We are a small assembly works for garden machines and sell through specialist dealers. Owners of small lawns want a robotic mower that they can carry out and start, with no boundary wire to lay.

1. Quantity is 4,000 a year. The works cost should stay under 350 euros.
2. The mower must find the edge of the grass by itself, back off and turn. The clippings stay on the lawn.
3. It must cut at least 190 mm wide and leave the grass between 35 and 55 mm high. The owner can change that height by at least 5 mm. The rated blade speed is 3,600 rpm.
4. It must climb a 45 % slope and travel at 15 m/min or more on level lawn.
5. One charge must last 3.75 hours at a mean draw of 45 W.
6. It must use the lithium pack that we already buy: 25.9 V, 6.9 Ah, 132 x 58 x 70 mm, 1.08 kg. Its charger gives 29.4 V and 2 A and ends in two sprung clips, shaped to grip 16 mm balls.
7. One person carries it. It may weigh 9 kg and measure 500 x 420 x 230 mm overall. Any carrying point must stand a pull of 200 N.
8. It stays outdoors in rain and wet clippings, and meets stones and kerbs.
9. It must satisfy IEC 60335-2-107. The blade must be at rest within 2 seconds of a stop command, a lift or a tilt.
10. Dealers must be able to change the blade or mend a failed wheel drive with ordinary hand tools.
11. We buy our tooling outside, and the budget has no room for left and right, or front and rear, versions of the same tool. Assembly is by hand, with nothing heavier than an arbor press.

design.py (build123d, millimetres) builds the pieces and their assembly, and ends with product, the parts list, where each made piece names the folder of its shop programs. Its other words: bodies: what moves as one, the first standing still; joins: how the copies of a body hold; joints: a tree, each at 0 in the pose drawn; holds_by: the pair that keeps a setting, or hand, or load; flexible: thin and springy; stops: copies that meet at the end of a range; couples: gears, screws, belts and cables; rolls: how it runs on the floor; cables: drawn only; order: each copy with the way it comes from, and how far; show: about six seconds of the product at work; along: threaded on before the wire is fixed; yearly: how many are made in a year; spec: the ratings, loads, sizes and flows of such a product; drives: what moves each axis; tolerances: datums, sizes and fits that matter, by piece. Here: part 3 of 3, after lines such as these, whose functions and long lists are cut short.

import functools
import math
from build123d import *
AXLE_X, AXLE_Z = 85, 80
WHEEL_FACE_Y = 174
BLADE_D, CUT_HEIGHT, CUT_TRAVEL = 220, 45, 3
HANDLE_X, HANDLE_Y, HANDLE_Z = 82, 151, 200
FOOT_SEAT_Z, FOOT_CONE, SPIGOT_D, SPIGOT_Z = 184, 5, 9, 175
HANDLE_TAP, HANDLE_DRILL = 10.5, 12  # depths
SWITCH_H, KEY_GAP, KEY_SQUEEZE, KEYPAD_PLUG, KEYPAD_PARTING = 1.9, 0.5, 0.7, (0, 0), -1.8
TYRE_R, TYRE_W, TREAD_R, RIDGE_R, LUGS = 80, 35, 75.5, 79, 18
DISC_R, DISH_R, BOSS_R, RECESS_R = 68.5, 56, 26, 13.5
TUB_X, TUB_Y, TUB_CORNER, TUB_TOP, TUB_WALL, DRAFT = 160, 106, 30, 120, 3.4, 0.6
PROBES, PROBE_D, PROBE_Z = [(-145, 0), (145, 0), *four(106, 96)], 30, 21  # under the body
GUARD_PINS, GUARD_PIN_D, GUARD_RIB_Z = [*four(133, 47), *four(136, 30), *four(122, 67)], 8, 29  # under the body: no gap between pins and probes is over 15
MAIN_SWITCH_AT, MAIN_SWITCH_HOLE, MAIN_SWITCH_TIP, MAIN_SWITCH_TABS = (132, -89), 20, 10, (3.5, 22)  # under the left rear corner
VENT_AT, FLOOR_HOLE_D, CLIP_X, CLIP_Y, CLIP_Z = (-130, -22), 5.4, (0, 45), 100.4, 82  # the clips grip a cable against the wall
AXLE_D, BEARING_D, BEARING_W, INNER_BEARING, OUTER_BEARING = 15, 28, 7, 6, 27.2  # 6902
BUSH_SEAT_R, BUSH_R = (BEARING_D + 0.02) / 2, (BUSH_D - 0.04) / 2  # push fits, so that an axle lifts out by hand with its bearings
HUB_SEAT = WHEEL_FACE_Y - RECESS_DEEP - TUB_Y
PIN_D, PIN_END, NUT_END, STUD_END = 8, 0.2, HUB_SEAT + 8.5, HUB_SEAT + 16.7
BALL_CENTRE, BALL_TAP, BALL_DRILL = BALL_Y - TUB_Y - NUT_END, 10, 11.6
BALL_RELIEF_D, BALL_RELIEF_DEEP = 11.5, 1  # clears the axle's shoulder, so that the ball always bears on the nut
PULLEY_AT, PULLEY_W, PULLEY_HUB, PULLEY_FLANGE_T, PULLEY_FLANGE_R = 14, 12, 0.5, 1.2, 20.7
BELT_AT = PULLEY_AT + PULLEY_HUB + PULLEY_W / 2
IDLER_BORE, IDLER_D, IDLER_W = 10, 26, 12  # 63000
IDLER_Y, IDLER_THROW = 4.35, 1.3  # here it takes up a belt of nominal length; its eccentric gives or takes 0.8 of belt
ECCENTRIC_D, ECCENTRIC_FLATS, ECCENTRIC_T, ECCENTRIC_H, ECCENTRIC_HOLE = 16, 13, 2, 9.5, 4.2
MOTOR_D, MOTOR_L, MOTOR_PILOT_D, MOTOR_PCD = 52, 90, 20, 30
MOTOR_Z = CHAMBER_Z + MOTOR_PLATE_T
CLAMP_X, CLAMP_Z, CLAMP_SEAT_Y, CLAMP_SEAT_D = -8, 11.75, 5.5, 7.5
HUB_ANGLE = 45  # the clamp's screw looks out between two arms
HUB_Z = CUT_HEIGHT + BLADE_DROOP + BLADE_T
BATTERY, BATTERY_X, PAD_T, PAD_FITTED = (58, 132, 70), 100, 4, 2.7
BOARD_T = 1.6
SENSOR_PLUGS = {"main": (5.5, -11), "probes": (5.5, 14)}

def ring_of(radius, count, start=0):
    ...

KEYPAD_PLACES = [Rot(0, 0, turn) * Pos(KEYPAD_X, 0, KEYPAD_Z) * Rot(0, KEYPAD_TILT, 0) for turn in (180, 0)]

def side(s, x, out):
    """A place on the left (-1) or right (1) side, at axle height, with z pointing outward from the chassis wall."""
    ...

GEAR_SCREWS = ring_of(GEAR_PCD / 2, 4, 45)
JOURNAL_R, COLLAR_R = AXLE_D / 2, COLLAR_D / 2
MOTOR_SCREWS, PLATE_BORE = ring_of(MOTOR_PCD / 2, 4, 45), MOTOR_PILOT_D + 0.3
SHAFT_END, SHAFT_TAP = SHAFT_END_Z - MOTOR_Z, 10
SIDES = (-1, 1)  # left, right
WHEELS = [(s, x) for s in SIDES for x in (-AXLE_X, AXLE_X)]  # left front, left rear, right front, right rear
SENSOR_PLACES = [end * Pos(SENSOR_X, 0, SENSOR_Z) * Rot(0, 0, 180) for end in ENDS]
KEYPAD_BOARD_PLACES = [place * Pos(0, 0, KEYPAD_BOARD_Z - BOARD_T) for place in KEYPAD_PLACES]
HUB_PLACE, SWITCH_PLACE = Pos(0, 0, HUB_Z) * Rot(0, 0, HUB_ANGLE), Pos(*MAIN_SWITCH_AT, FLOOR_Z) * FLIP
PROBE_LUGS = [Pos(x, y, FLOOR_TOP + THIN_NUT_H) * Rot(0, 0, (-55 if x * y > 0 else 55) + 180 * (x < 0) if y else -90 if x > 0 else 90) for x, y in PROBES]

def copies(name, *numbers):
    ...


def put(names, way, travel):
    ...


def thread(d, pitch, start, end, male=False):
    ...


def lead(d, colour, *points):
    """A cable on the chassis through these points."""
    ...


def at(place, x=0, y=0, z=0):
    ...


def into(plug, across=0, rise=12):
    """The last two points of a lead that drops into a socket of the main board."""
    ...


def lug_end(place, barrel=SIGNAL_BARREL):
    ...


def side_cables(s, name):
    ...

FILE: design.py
def probe_cables(e):
    """The leads of the three probes at the front (-1) or rear (1) end."""
    cables = []
    for k, (x, y) in enumerate(PROBES):
        if x * e > 0:
            pin = lambda up: at(SENSOR_PLACES[e > 0], SENSOR_PLUGS["probes"][0], SENSOR_PLUGS["probes"][1] - 2 * e * (y > 0) + 2 * e * (y < 0), BOARD_T + up)
            flank = math.copysign(1, y * e)
            way = [(151.5, -24, 60.5), (153, -36, 64), (150, -43, 75), (146, -34, 88)] if y == 0 else [(119, 72 * flank, 61), (120, 56 * flank, 63), (131, 47 * flank, 68), (148, 42 * flank, 78), (151, 30 * flank, 87)] + [(148, -1, 92)] * (flank > 0)
            cables.append(lead(1.2, "white", *lug_end(PROBE_LUGS[k]), *[(e * u, e * v, w) for u, v, w in way], pin(10), pin(0)))
    return cables


def switch_tab(s, up):
    return at(SWITCH_PLACE, 0, s * MAIN_SWITCH_TABS[0], -MAIN_SWITCH_TABS[1] - up)


def sensor_plug(end, up):
    return at(SENSOR_PLACES[end], *SENSOR_PLUGS["main"], BOARD_T + up)


def keypad_plug(end, down):
    return at(KEYPAD_BOARD_PLACES[end], *KEYPAD_PLUG, -down)


def wheel_body(n):
    k = (n + 1) // 2
    own = [f"Drive axle-{k}", f"Gearbox shaft-{k}", f"Thread-locked axle screw-{k}"] if n % 2 else [f"Charging axle-{k}", f"Axle contact-{k}", f"Axle washer-{k}", f"Axle nut-{k}", f"Charging ball-{k}"]
    return own + copies("Bearing inner ring", n, n + 4) + [f"{name}-{n}" for name in ("Pulley", "Drive washer", "Wheel disc", "Tyre")]


def drive_side(k, name):
    """A closed drive side is built on the bench. Each bearing is pressed on by its inner ring; all that follows goes together by hand."""
    out, inward, pair, screws = (0, SIDES[k - 1], 0), (0, -SIDES[k - 1], 0), (2 * k - 1, 2 * k), range(4 * k - 3, 4 * k + 1)
    bearing = lambda n, way: put([f"Bearing outer ring-{n}", f"Bearing inner ring-{n}"], way, 60)
    axles = [{"group": f"axle {n}", "steps": [{"put": wheel_body(n)[:1]}, *[put([f"Axle contact-{k}"], inward, 10)] * (n % 2 == 0), bearing(n, inward), put([f"Pulley-{n}"], out, 70), bearing(n + 4, out)]} for n in pair]
    return [*axles,
            {"group": f"{name} idler", "steps": [{"put": [f"Eccentric-{k}"]}, put([f"Idler inner ring-{k}", f"Idler outer ring-{k}"], out, 15)]},
            {"group": f"{name} belt cover", "steps": [{"put": [f"Belt cover-{k}"]}, put(copies("Axle seal", *pair), inward, 40), put(copies("Insulating bush", *[n + 4 for n in pair]), inward, 40)]},
            {"group": f"{name} drive", "steps": [
                {"put": [f"Side plate-{k}"]}, put(copies("Dowel", *pair), out, 20), put([f"Gearbox-{k}", f"Wheel motor-{k}", f"Gearbox shaft-{k}"], inward, 30),
                put(copies("Thread-locked gearbox screw", *screws), out, 25), put(copies("Insulating bush", *pair), out, 20),
                put([f"@axle {pair[0]}"], out, 30), put([f"Belt-{k}"], out, 70), put([f"@axle {pair[1]}"], out, 70), put([f"@{name} idler"], out, 30), put([f"Thread-locked idler screw-{k}"], out, 30),
                put([f"Belt cover O-ring-{k}"], out, 80), put([f"@{name} belt cover"], out, 80), put(copies("Thread-locked belt cover screw", *screws), out, 30)]}]


def keypad_steps(k):
    down = list(at(KEYPAD_PLACES[k - 1], 0, 0, -1) - at(KEYPAD_PLACES[k - 1]))
    return {"group": f"keypad {k}", "steps": [{"put": [f"Keypad plate-{k}"]}, put([f"Key-{k}"], down, 15), put([f"Keypad board-{k}"], down, 15), put(copies("Keypad screw", 2 * k - 1, 2 * k), down, 15)]}


def side_steps(k, name):
    out, inward = (0, SIDES[k - 1], 0), (0, -SIDES[k - 1], 0)
    return [{"group": f"{name} contact", "steps": [{"put": [f"Contact spring-{k}"]}, put([f"Spring contact-{k}"], out, 10)]},
            put([f"@{name} contact"], inward, 12), put([f"Contact terminal-{k}"], inward, 12), put([f"Contact screw-{k}"], inward, 15),
            put([f"Contact sealing washer-{k}"], out, 10), put([f"Contact nut-{k}"], out, 10),
            put(copies("Port gasket", 2 * k - 1, 2 * k), out, 20), put([f"@{name} drive"], out, 120), put(copies("Side plate screw", *range(4 * k - 3, 4 * k + 1)), out, 20)]


def wheel_steps(k):
    out, pair = (0, SIDES[k - 1], 0), (2 * k - 1, 2 * k)
    return [*[{"group": f"wheel {n}", "steps": [{"put": [f"Wheel disc-{n}"]}, put([f"Tyre-{n}"], out, 40)]} for n in pair], put(copies("Drive washer", *pair), out, 40), *[put([f"@wheel {n}"], out, 55) for n in pair],
            put([f"Thread-locked axle screw-{k}", f"Axle washer-{k}"], out, 25), put([f"Axle nut-{k}"], out, 20), put([f"Charging ball-{k}"], out, 15)]


def made(folder, material, finish, **more):
    return {"folder": folder, "material": material, "finish": finish, **more}


def stainless(size):
    return {"bought": size, "material": "stainless steel 304", "finish": "stainless steel"}


ABOVE, BELOW = (0, 0, 1), (0, 0, -1)
WHEEL_NAMES = ["left front wheel", "left rear wheel", "right front wheel", "right rear wheel"]
IDLER_NAMES = ["left idler", "right idler"]
GEAR_MOTOR = "planetary gear motor 36 mm, 24 V, 100:1, 60 rpm, 3 N m at 1.25 A, with a two-channel Hall encoder"
BLADE_MOTOR = "brushed DC motor 52 mm, 24 V, 60 W, 3600 rpm, 0.16 N m, two sealed ball bearings, D-shaft tapped M4, with suppression capacitors"
BEARING = "sealed deep-groove ball bearing 6902-2RS C3, 15 x 28 x 7"
IDLER = "sealed deep-groove ball bearing 63000-2RS, 10 x 26 x 12"
MAIN_SWITCH = "round rocker switch, sealed IP65, hole 20, on-off, 16 A 30 V DC"
product = {
    "name": "Robotic lawn mower, four-wheel drive",
    "yearly": 4000,
    "pieces": {
        "Shell": made("shell", "ASA", "#efe4b8 plastic"),
        "Bumper": made("bumper", "TPU", "black plastic"),
        "Handle": made("handle", "aluminium A380", "#a9a9b2 paint", threads=[thread(5, 0.8, (x, 0, SPIGOT_Z), (x, 0, SPIGOT_Z + HANDLE_TAP)) for x in (-HANDLE_X, HANDLE_X)]),
        "Duct lid": made("duct_lid", "PP", "black plastic"),
        "Keypad plate": made("keypad_plate", "PC", "#a5cf78 plastic"),
        "Key": made("key", "silicone", "#cf2f35 plastic"),
        "Keypad board": made("keypad_board", "FR4", "green plastic"),
        "Chassis": made("chassis", "PP-GF30", "black plastic"),
        "Cover gasket": made("cover_gasket", "silicone", "black rubber"),  # 30 Shore A: it asks 60 N of each shell screw
        "Port gasket": made("port_gasket", "foam", "black rubber"),  # closed-cell EPDM sponge, too soft to bow the wall
        "Plate gasket": made("plate_gasket", "foam", "black rubber"),
        "Side plate": made("side_plate", "aluminium A380", "aluminium"),
        "Insulating bush": made("insulating_bush", "acetal (POM)", "white plastic"),
        "Belt cover": made("belt_cover", "aluminium A380", "black paint"),
        "Eccentric": made("eccentric", "stainless steel 303", "stainless steel"),
        "Drive axle": made("drive_axle", "stainless steel 303", "stainless steel"),
        "Charging axle": made("charging_axle", "stainless steel 303", "stainless steel", threads=[thread(12, 1.75, (0, 0, HUB_SEAT + 2.3), (0, 0, NUT_END - 0.2), True), thread(6, 1, (0, 0, NUT_END + 1.4), (0, 0, STUD_END), True)]),
        "Charging ball": made("charging_ball", "brass C360", "chrome", threads=[thread(6, 1, (0, 0, BALL_RELIEF_DEEP), (0, 0, BALL_TAP))]),
        "Contact spring": made("contact_spring", "phosphor bronze", "nickel", flexible=True),
        "Pulley": made("pulley", "acetal (POM)", "white plastic"),
        "Drive washer": made("drive_washer", "stainless steel 304", "stainless steel"),
        "Wheel disc": made("wheel_disc", "PP-GF30", "black plastic"),
        "Tyre": made("tyre", "rubber EPDM", "black rubber"),
        "Motor plate": made("motor_plate", "aluminium 5052-H32", "aluminium"),
        "Blade hub": made("blade_hub", "aluminium 6061-T6", "aluminium"),
        "Blade": made("blade", "stainless steel 420", "stainless steel"),
        "Probe body": made("probe_body", "PP-GF30", "black plastic"),
        "Probe electrode": made("probe_electrode", "stainless steel 304", "stainless steel"),
        "Battery strap": made("battery_strap", "aluminium 5052-H32", "aluminium"),
        "Battery pad": made("battery_pad", "foam", "dark grey plastic"),
        "Main board": made("main_board", "FR4", "green plastic"),
        "Sensor board": made("sensor_board", "FR4", "green plastic"),
        "Gearbox": {"bought": GEAR_MOTOR, "material": "steel and zinc", "finish": "steel", "grams": 182, "threads": [thread(3, 0.5, (x, y, 0), (x, y, -7)) for x, y in GEAR_SCREWS]},
        "Wheel motor": {"bought": GEAR_MOTOR, "material": "zinc steel", "finish": "grey zinc steel", "grams": 222},
        "Gearbox shaft": {"bought": GEAR_MOTOR, "material": "steel C45", "finish": "steel", "grams": 11},
        "Blade motor": {"bought": BLADE_MOTOR, "material": "zinc steel", "finish": "grey zinc steel", "grams": 480, "threads": [thread(4, 0.7, (x, y, 0), (x, y, 8)) for x, y in MOTOR_SCREWS]},

        "Blade motor rotor": {"bought": BLADE_MOTOR, "material": "steel C45", "finish": "steel", "grams": 240, "threads": [thread(4, 0.7, (0, 0, SHAFT_END), (0, 0, SHAFT_END + SHAFT_TAP))]},
        "Main switch": {"bought": MAIN_SWITCH, "material": "pa6", "finish": "black plastic", "grams": 5},
        "Main switch rocker": {"bought": MAIN_SWITCH, "material": "pc", "finish": "black plastic", "grams": 1.6},
        "Battery": {"bought": "lithium-ion battery pack 25.9 V 6.9 Ah, 7S3P 18650, with protection board and thermistor", "material": "cells in a PVC sleeve", "finish": "blue plastic", "grams": 1080},
        "Belt": {"bought": "timing belt HTD 5M, round-tooth 5 mm pitch, 9 wide, endless, 470 long, 94 teeth", "material": "rubber", "finish": "black rubber", "grams": 14, "flexible": True},
        "Bearing outer ring": {"bought": BEARING, "material": "bearing steel", "finish": "steel", "grams": 11},
        "Bearing inner ring": {"bought": BEARING, "material": "bearing steel", "finish": "steel", "grams": 5},
        "Idler outer ring": {"bought": IDLER, "material": "bearing steel", "finish": "steel", "grams": 18},
        "Idler inner ring": {"bought": IDLER, "material": "bearing steel", "finish": "steel", "grams": 7},
        "Spring contact": {"bought": "silver-faced contact rivet, domed head 4 x 1, shank 2 x 2 for heading over, 10 A", "material": "copper", "finish": "silver", "grams": 0.16},
        "Axle contact": {"bought": "silver-faced press-in contact, domed head 4 x 1, shank 2 s6 x 2, 10 A", "material": "copper", "finish": "silver", "grams": 0.16},
        "Axle seal": {"bought": "rotary shaft seal 15 x 24 x 5, type A, nbr", "material": "rubber", "finish": "black rubber", "grams": 3},
        "Belt cover O-ring": {"bought": "O-ring 150 x 1.5, nbr", "material": "rubber NBR", "finish": "black rubber", "grams": 1},
        "Probe O-ring": {"bought": "ORING 4.3x1.5"},
        "Grommet": {"bought": "rubber grommet, blind, for an 8 mm hole, 8 x 5, 2 mm panel", "material": "rubber", "finish": "black rubber", "grams": 0.5, "flexible": True},
        "Vent": {"bought": "snap-in breather vent with a water-repellent membrane, for a 5.4 mm hole", "material": "HDPE", "finish": "white plastic", "grams": 0.2},
        **{name: {"bought": "crimp ring terminal M5, bare, 0.1-0.5 mm2", "material": "copper", "finish": "tin", "grams": 0.6} for name in ("Handle terminal", "Probe terminal")},
        "Contact terminal": {"bought": "crimp ring terminal M3, bare, 0.5-1.5 mm2", "material": "copper", "finish": "tin", "grams": 0.7},
        "Handle washer": {"bought": "large washer ISO7093 M5, 15 x 1", "material": "stainless steel 304", "finish": "stainless steel", "grams": 1.2},
        "Shaft end washer": {"bought": "large washer ISO7093 M4, 12 x 1", "material": "stainless steel 304", "finish": "stainless steel", "grams": 0.8},
        "Shell screw": stainless("TAPPING 3.9x16"),
        **{name: stainless("TAPPING 3.9x13") for name in ("Bumper screw", "Wing screw", "Side plate screw", "Motor plate screw", "Strap screw")},
        **{name: stainless("TAPPING 2.9x9.5") for name in ("Board screw", "Duct lid screw")},
        "Keypad screw": stainless("TAPPING 2.2x6.5"),
        "Thread-locked gearbox screw": stainless("ISO7380 M3x8"),
        "Contact screw": stainless("ISO7380 M3x10"),
        **{name: stainless("ISO7380 M4x8") for name in ("Thread-locked blade motor screw", "Thread-locked blade screw", "Thread-locked shaft end screw")},
        "Thread-locked belt cover screw": stainless("ISO7380 M4x10"),
        **{name: stainless("ISO4762 M4x16") for name in ("Thread-locked idler screw", "Hub clamp screw")},
        "Nylon-patch handle screw": stainless("ISO7380 M5x10"),
        "Thread-locked axle screw": stainless("ISO7380 M10x12"),
        "Dowel": stainless("ISO2338 4x10"),
        "Axle washer": stainless("ISO7089 M12"),
        "Axle nut": stainless("ISO4035 M12"),
        "Probe nut": stainless("ISO4035 M5"),
        "Probe lock nut": stainless("ISO7040 M5"),
        "Contact nut": stainless("ISO10511 M3"),
        "Contact sealing washer": {"bought": "NYLON M3"},
    },
    "bodies": {
        "chassis": ["Chassis-1"],
        **{name: wheel_body(n) for n, name in enumerate(WHEEL_NAMES, 1)},
        **{name: [f"Idler outer ring-{k}"] for k, name in enumerate(IDLER_NAMES, 1)},
        "spindle": ["Blade motor rotor-1", "Shaft end washer-1", "Thread-locked shaft end screw-1"],
        "blade": ["Blade hub-1", "Hub clamp screw-1", "Blade-1", *copies("Thread-locked blade screw", 1, 2, 3, 4)],
        "rocker": ["Main switch rocker-1"],
    },
    "joins": [
        *[[f"Keypad plate-{k}", "Shell-1", "glue"] for k in (1, 2)],
        *[[f"Battery pad-{k}", "Battery-1", "glue"] for k in (1, 2)],
        ["Blade motor-1", "Motor plate-1", "glue"],  # a flange sealant that keeps water from passing the pilot; the screws hold the motor
        ["Vent-1", "Chassis-1", "snap"],
        ["Main switch-1", "Chassis-1", "snap"],
        *[[f"Grommet-{k}", "Shell-1", "snap"] for k in (1, 2)],
        *[[f"Spring contact-{k}", f"Contact spring-{k}", "stake"] for k in (1, 2)],
        *[[*pair, "press"] for k in (1, 2) for pair in ((f"Axle contact-{k}", f"Charging axle-{k}"), (f"Idler inner ring-{k}", f"Eccentric-{k}"))],
        # The seals' rubber cases are 0.2 over their nominal size; the tyres are stretched on; the pulleys are also shut in between shoulder and bearing
        *[[*pair, "press"] for n in range(1, 5) for k in [(n + 1) // 2] for axle in [wheel_body(n)[0]] for pair in (
            (f"Dowel-{n}", f"Side plate-{k}"), (f"Axle seal-{n}", f"Belt cover-{k}"),
            (f"Bearing inner ring-{n}", axle), (f"Bearing inner ring-{n + 4}", axle), (f"Pulley-{n}", axle), (f"Tyre-{n}", f"Wheel disc-{n}"))],
    ],
    "joints": [
        *[{"name": name, "type": "hinge", "on": "chassis", "moves": name, "at": [x, s * (TUB_Y + PULLEY_AT), AXLE_Z], "axis": [0, -1, 0]} for name, (s, x) in zip(WHEEL_NAMES, WHEELS)],
        *[{"name": name, "type": "hinge", "on": "chassis", "moves": name, "at": list(at(side(s, 0, BELT_AT), 0, IDLER_Y)), "axis": [0, -1, 0]} for name, s in zip(IDLER_NAMES, SIDES)],
        {"name": "blade", "type": "hinge", "on": "chassis", "moves": "spindle", "at": [0, 0, MOTOR_Z], "axis": [0, 0, 1]},
        {"name": "cutting height", "type": "slide", "on": "spindle", "moves": "blade", "at": [0, 0, HUB_Z + CLAMP_Z], "axis": [0, 0, 1], "range": [-CUT_TRAVEL, CUT_TRAVEL],
         "holds_by": ["Blade hub-1", "Blade motor rotor-1"]},
        {"name": "main switch", "type": "hinge", "on": "chassis", "moves": "rocker", "at": list(at(SWITCH_PLACE)), "axis": [-1, 0, 0], "range": [0, 2 * MAIN_SWITCH_TIP],
         "holds_by": ["Main switch-1", "Main switch rocker-1"]},
    ],
    "stops": [{"joint": "cutting height", "at": end, "between": ["Blade hub-1", stop]} for end, stop in ((-CUT_TRAVEL, "Shaft end washer-1"), (CUT_TRAVEL, "Blade motor rotor-1"))],
    "couples": [
        *[{"follows": WHEEL_NAMES[2 * k - 1], "drive": WHEEL_NAMES[2 * k - 2], "between": [f"Pulley-{2 * k}", f"Pulley-{2 * k - 1}"], "belt": f"Belt-{k}"} for k in (1, 2)],
        *[{"follows": IDLER_NAMES[k - 1], "drive": WHEEL_NAMES[2 * k - 2], "between": [f"Idler outer ring-{k}", f"Pulley-{2 * k - 1}"], "belt": f"Belt-{k}", "crossed": True} for k in (1, 2)],  # on the belt's back
    ],
    "drives": [
        # No drive has a brake of its own: its winding stops it, shorted at the wheels and, at the blade, through a resistor until it has slowed to 900 rpm
        *[{"joint": WHEEL_NAMES[2 * k - 2], "by": [f"Gearbox-{k}", f"Gearbox shaft-{k}"], "rated": 3, "peak": 4, "speed": 216, "brake": False} for k in (1, 2)],  # the driver limits the current to 1.65 A
        {"joint": "blade", "by": ["Blade motor-1", "Blade motor rotor-1"], "rated": 0.16, "peak": 0.4, "speed": 21600, "brake": False},  # 7 A, in starting and in braking
    ],
    "rolls": {"along": [-1, 0, 0], "wheels": [[name, f"Tyre-{n}"] for n, name in enumerate(WHEEL_NAMES, 1)]},
    # Rails: battery 25.9 V (29.4 V full) through the main switch and a 10 A fuse: 1.75 A as a day's mean (blade 1.1, wheels 0.6), 4 A in heavy grass, 10 A for a moment at the start.
    # 3.3 V 0.6 A from the main board's converter: always to the controller, and through Q11 to all else. ON/OFF opens Q11, and both bridges then sleep: 0.15 mA is left, and none with the main switch off.
    # Charger 29.4 V 2 A by the two balls, a 3 A fuse, a diode and Q10, which the controller closes only while the pack is between 0 and 45 C.
    # Battery: plus by way of the main switch, minus and thermistor straight, to J1 (1.5 mm2). Charging balls: axles, silver contacts, springs and two wires (0.5 mm2), the right one's to J2.1 (plus), the left one's to J2.2.
    # Left and right wheel motor, 1.25 A each and 1.65 A at peak: H-bridges U3 and U4 with shunts R7 and R8, a red and a black wire to J3 and J4; their encoders by four-core leads to J12 and J13.
    # A wheel that slows or draws more tells the controller of an obstacle, and it backs off. When all six probes lose the grass, as on lifting, it stops the blade.
    # Blade motor, 3.3 A and 7 A at peak: switch Q4, pulsed to a mean of 24 V at most, brake Q5 with resistor R35, which Q12 bridges below 900 rpm (1.3 s to rest), and current amplifier U5, two wires to J5.
    # Six grass probes: a wire each (0.22 mm2) to the amplifier on the sensor board at their end, and a six-core lead from that to J6 or J7.
    # Keys and lamps: five-core leads to J8 (START/STOP) and J9 (ON/OFF). Handles: two cores each (0.22 mm2), crimped in one terminal, to the touch sensor at J10 and J11. The tilt sensor is on the main board.
    # Either key, a touched handle, a tilt, a charger, an open keypad or handle lead, or the watchdog clears latch U11. Gates U6 to U8 then cut and brake all three drives, until the controller sets it again on a key press.
    # The shell's four plugs have slack to lift it by 100.
    "cables": [
        lead(4, "black", (BATTERY_X - BATTERY[0] / 2, -42, 138), (40, -42, 138), (-10, -42, 140), (-42, -42, 143), *into("battery", 2, 18)),
        lead(2.8, "red", (BATTERY_X + 18, -BATTERY[1] / 2, 136), (BATTERY_X + 19, -74, 134), (125, -83, 120), switch_tab(-1, 18), switch_tab(-1, 0)),
        lead(2.8, "red", switch_tab(1, 0), switch_tab(1, 16), (124, -94, 106), (104, -92, 120), (66, -76, 130), (20, -56, 135), (-36, -50, 140), *into("battery", -4, 18)),
        *[lead(2.2, colour, (-14, y, MOTOR_Z + MOTOR_L + 4), (-30, y * 0.8 - 4, MOTOR_Z + MOTOR_L + 3), (-50, -20 + 2 * k, 155), *into("blade", k, 22)) for colour, y, k in (("red", -12, -2), ("black", 12, 2))],
        *side_cables(-1, "left"), *side_cables(1, "right"), *probe_cables(-1), *probe_cables(1),
        lead(3.5, "grey", sensor_plug(0, 0), sensor_plug(0, 10), (-147, -13, 101), (-152, -15, 120), (-141, -16, 133), *into("front probes", 0, 15)),
        lead(3.5, "grey", sensor_plug(1, 0), sensor_plug(1, 12), (138, 32, 98), (135, 52, 98), (126, 75, 96), (111, 93, 90), (78, 96, 84), *[(x, CLIP_Y, CLIP_Z) for x in (CLIP_X[1] + 10, *CLIP_X[::-1], CLIP_X[0] - 10)], (-30, 98, 86), (-52, 86, 104), (-85, 60, 134), (-114, 28, 139), *into("rear probes", 0, 17)),
        lead(3.5, "grey", keypad_plug(0, 0), keypad_plug(0, 10), (-72, 12, 152), (-88, 28, 149), (-110, 18, 147), (-106, -8, 146), (-96, -32, 146), (-114, -43, 141), *into("front keypad", 0, 17)),
        lead(3.5, "grey", keypad_plug(1, 0), keypad_plug(1, 12), (60, 17, 158), (34, 46, 150), (-10, 66, 140), (-55, 62, 146), (-92, 54, 150), (-118, 42, 140), *into("rear keypad", 0, 15)),
    ],
    "order": [
        *drive_side(1, "left"), *drive_side(2, "right"),
        {"group": "cutting unit", "steps": [{"put": ["Motor plate-1"]}, put(["Blade motor-1", "Blade motor rotor-1"], ABOVE, 35), put(copies("Thread-locked blade motor screw", 1, 2, 3, 4), BELOW, 30),
                                            put(["Blade hub-1"], BELOW, 30), put(["Shaft end washer-1"], BELOW, 10), put(["Thread-locked shaft end screw-1"], BELOW, 15),
                                            put(["Hub clamp screw-1"], (*ring_of(1, 1, HUB_ANGLE + 90)[0], 0), 30)]},
        keypad_steps(1), keypad_steps(2),
        {"group": "top", "steps": [{"put": ["Shell-1"]}, *[put([f"Grommet-{k}"], (0, s, 0), 10) for k, s in enumerate(SIDES, 1)], put(copies("Handle", 1, 2), ABOVE, 25), put(copies("Handle washer", 1, 2, 3, 4), BELOW, 110), put(copies("Handle terminal", 1, 2), BELOW, 110),
                                   put(copies("Nylon-patch handle screw", 1, 2, 3, 4), BELOW, 110), put(copies("Duct lid", 1, 2), BELOW, 110), put(copies("Duct lid screw", 1, 2, 3, 4), BELOW, 110),
                                   *[put([f"@keypad {k}"], at(place, 0, 0, 1) - at(place), 20) for k, place in enumerate(KEYPAD_PLACES, 1)]]},
        {"put": ["Chassis-1"]},
        *[put(copies(f"Probe {name}", *range(1, 7)), way, 70) for name, way in (("O-ring", BELOW), ("body", BELOW), ("electrode", BELOW), ("nut", ABOVE), ("terminal", ABOVE), ("lock nut", ABOVE))],
        put(["Vent-1"], ABOVE, 70), put(["Main switch-1", "Main switch rocker-1"], BELOW, 60),
        *side_steps(1, "left"), *side_steps(2, "right"),
        put(["Plate gasket-1"], ABOVE, 65), put(["@cutting unit"], ABOVE, 90), put(copies("Motor plate screw", *range(1, 7)), ABOVE, 110),
        put(["Sensor board-1", "Sensor board-2"], ABOVE, 55), put(copies("Board screw", 1, 2, 3, 4), ABOVE, 60), put(["Main board-1"], ABOVE, 25), put(copies("Board screw", *range(5, 11)), ABOVE, 30),
        {"group": "pack", "steps": [{"put": ["Battery-1"]}, put(["Battery pad-1"], BELOW, 10), put(["Battery pad-2"], ABOVE, 10)]},
        put(["@pack"], ABOVE, 70), put(["Battery strap-1"], ABOVE, 60), put(copies("Strap screw", 1, 2), ABOVE, 50),
        put(["Cover gasket-1"], ABOVE, 70), put(["@top"], ABOVE, 120), put(copies("Shell screw", *range(1, 9)), BELOW, 110),
        put(["Bumper-1"], (-1, 0, 0), 70), put(["Bumper-2"], (1, 0, 0), 70), put(copies("Bumper screw", *range(1, 9)), BELOW, 45), put(copies("Wing screw", 1, 2, 3, 4), BELOW, 30),
        *wheel_steps(1), *wheel_steps(2),
        put(["Blade-1"], BELOW, 40), put(copies("Thread-locked blade screw", 1, 2, 3, 4), BELOW, 40),
    ],
    "show": [
        {"move": {"blade": 720}, "seconds": 1},
        {"move": {"roll": 600, "blade": 4320}, "seconds": 2.5, "steady": True},
        {"move": {"roll": 0, "blade": 7920}, "seconds": 2.5, "steady": True},
    ],
    "tolerances": {
        **{name: {"features": [{"at": [0, JOURNAL_R, z + BEARING_W / 2], "size": [0, 0.012]} for z in (INNER_BEARING, OUTER_BEARING)]} for name in ("Drive axle", "Charging axle")},
        "Eccentric": {"features": [{"at": [0, IDLER_BORE / 2, ECCENTRIC_H - 3], "size": [0, 0.012]}]},
        "Insulating bush": {"features": [{"at": [0, BUSH_SEAT_R, INNER_BEARING + BEARING_W / 2], "size": "JS7"}, {"at": [0, BUSH_R, INNER_BEARING + BEARING_W / 2], "size": "js7"}]},
    },
    "spec": {"grams": 7900, "size": [442, 380, 203], "volts": 25.9, "watts": 45, "run_hours": 3.75, "use": "outdoor", "rpm": 3600,
             "loads": [{"on": "Handle-1", "newtons": 230, "way": [0, 0, 1], "at": [0, -HANDLE_Y, HANDLE_Z]},  # three times the weight
                       {"on": "Wheel disc-1", "newtons": 120, "way": [0, 0, 1], "at": [-AXLE_X, TYRE_W / 2 - WHEEL_FACE_Y, AXLE_Z - DISC_R]},  # set down hard on two wheels
                       {"on": "Probe body-1", "newtons": 75, "way": [1, 0, 0], "at": [PROBES[0][0] - PROBE_D / 2 + 1, 0, PROBE_Z + 4]},  # driven against a kerb
                       {"on": "Chassis-1", "newtons": 400, "way": [1, 0, 0], "at": [GUARD_PINS[0][0] - GUARD_PIN_D / 2, GUARD_PINS[0][1], PROBE_Z + 4]}]},  # a guard pin meets a fixed stone at full speed
}
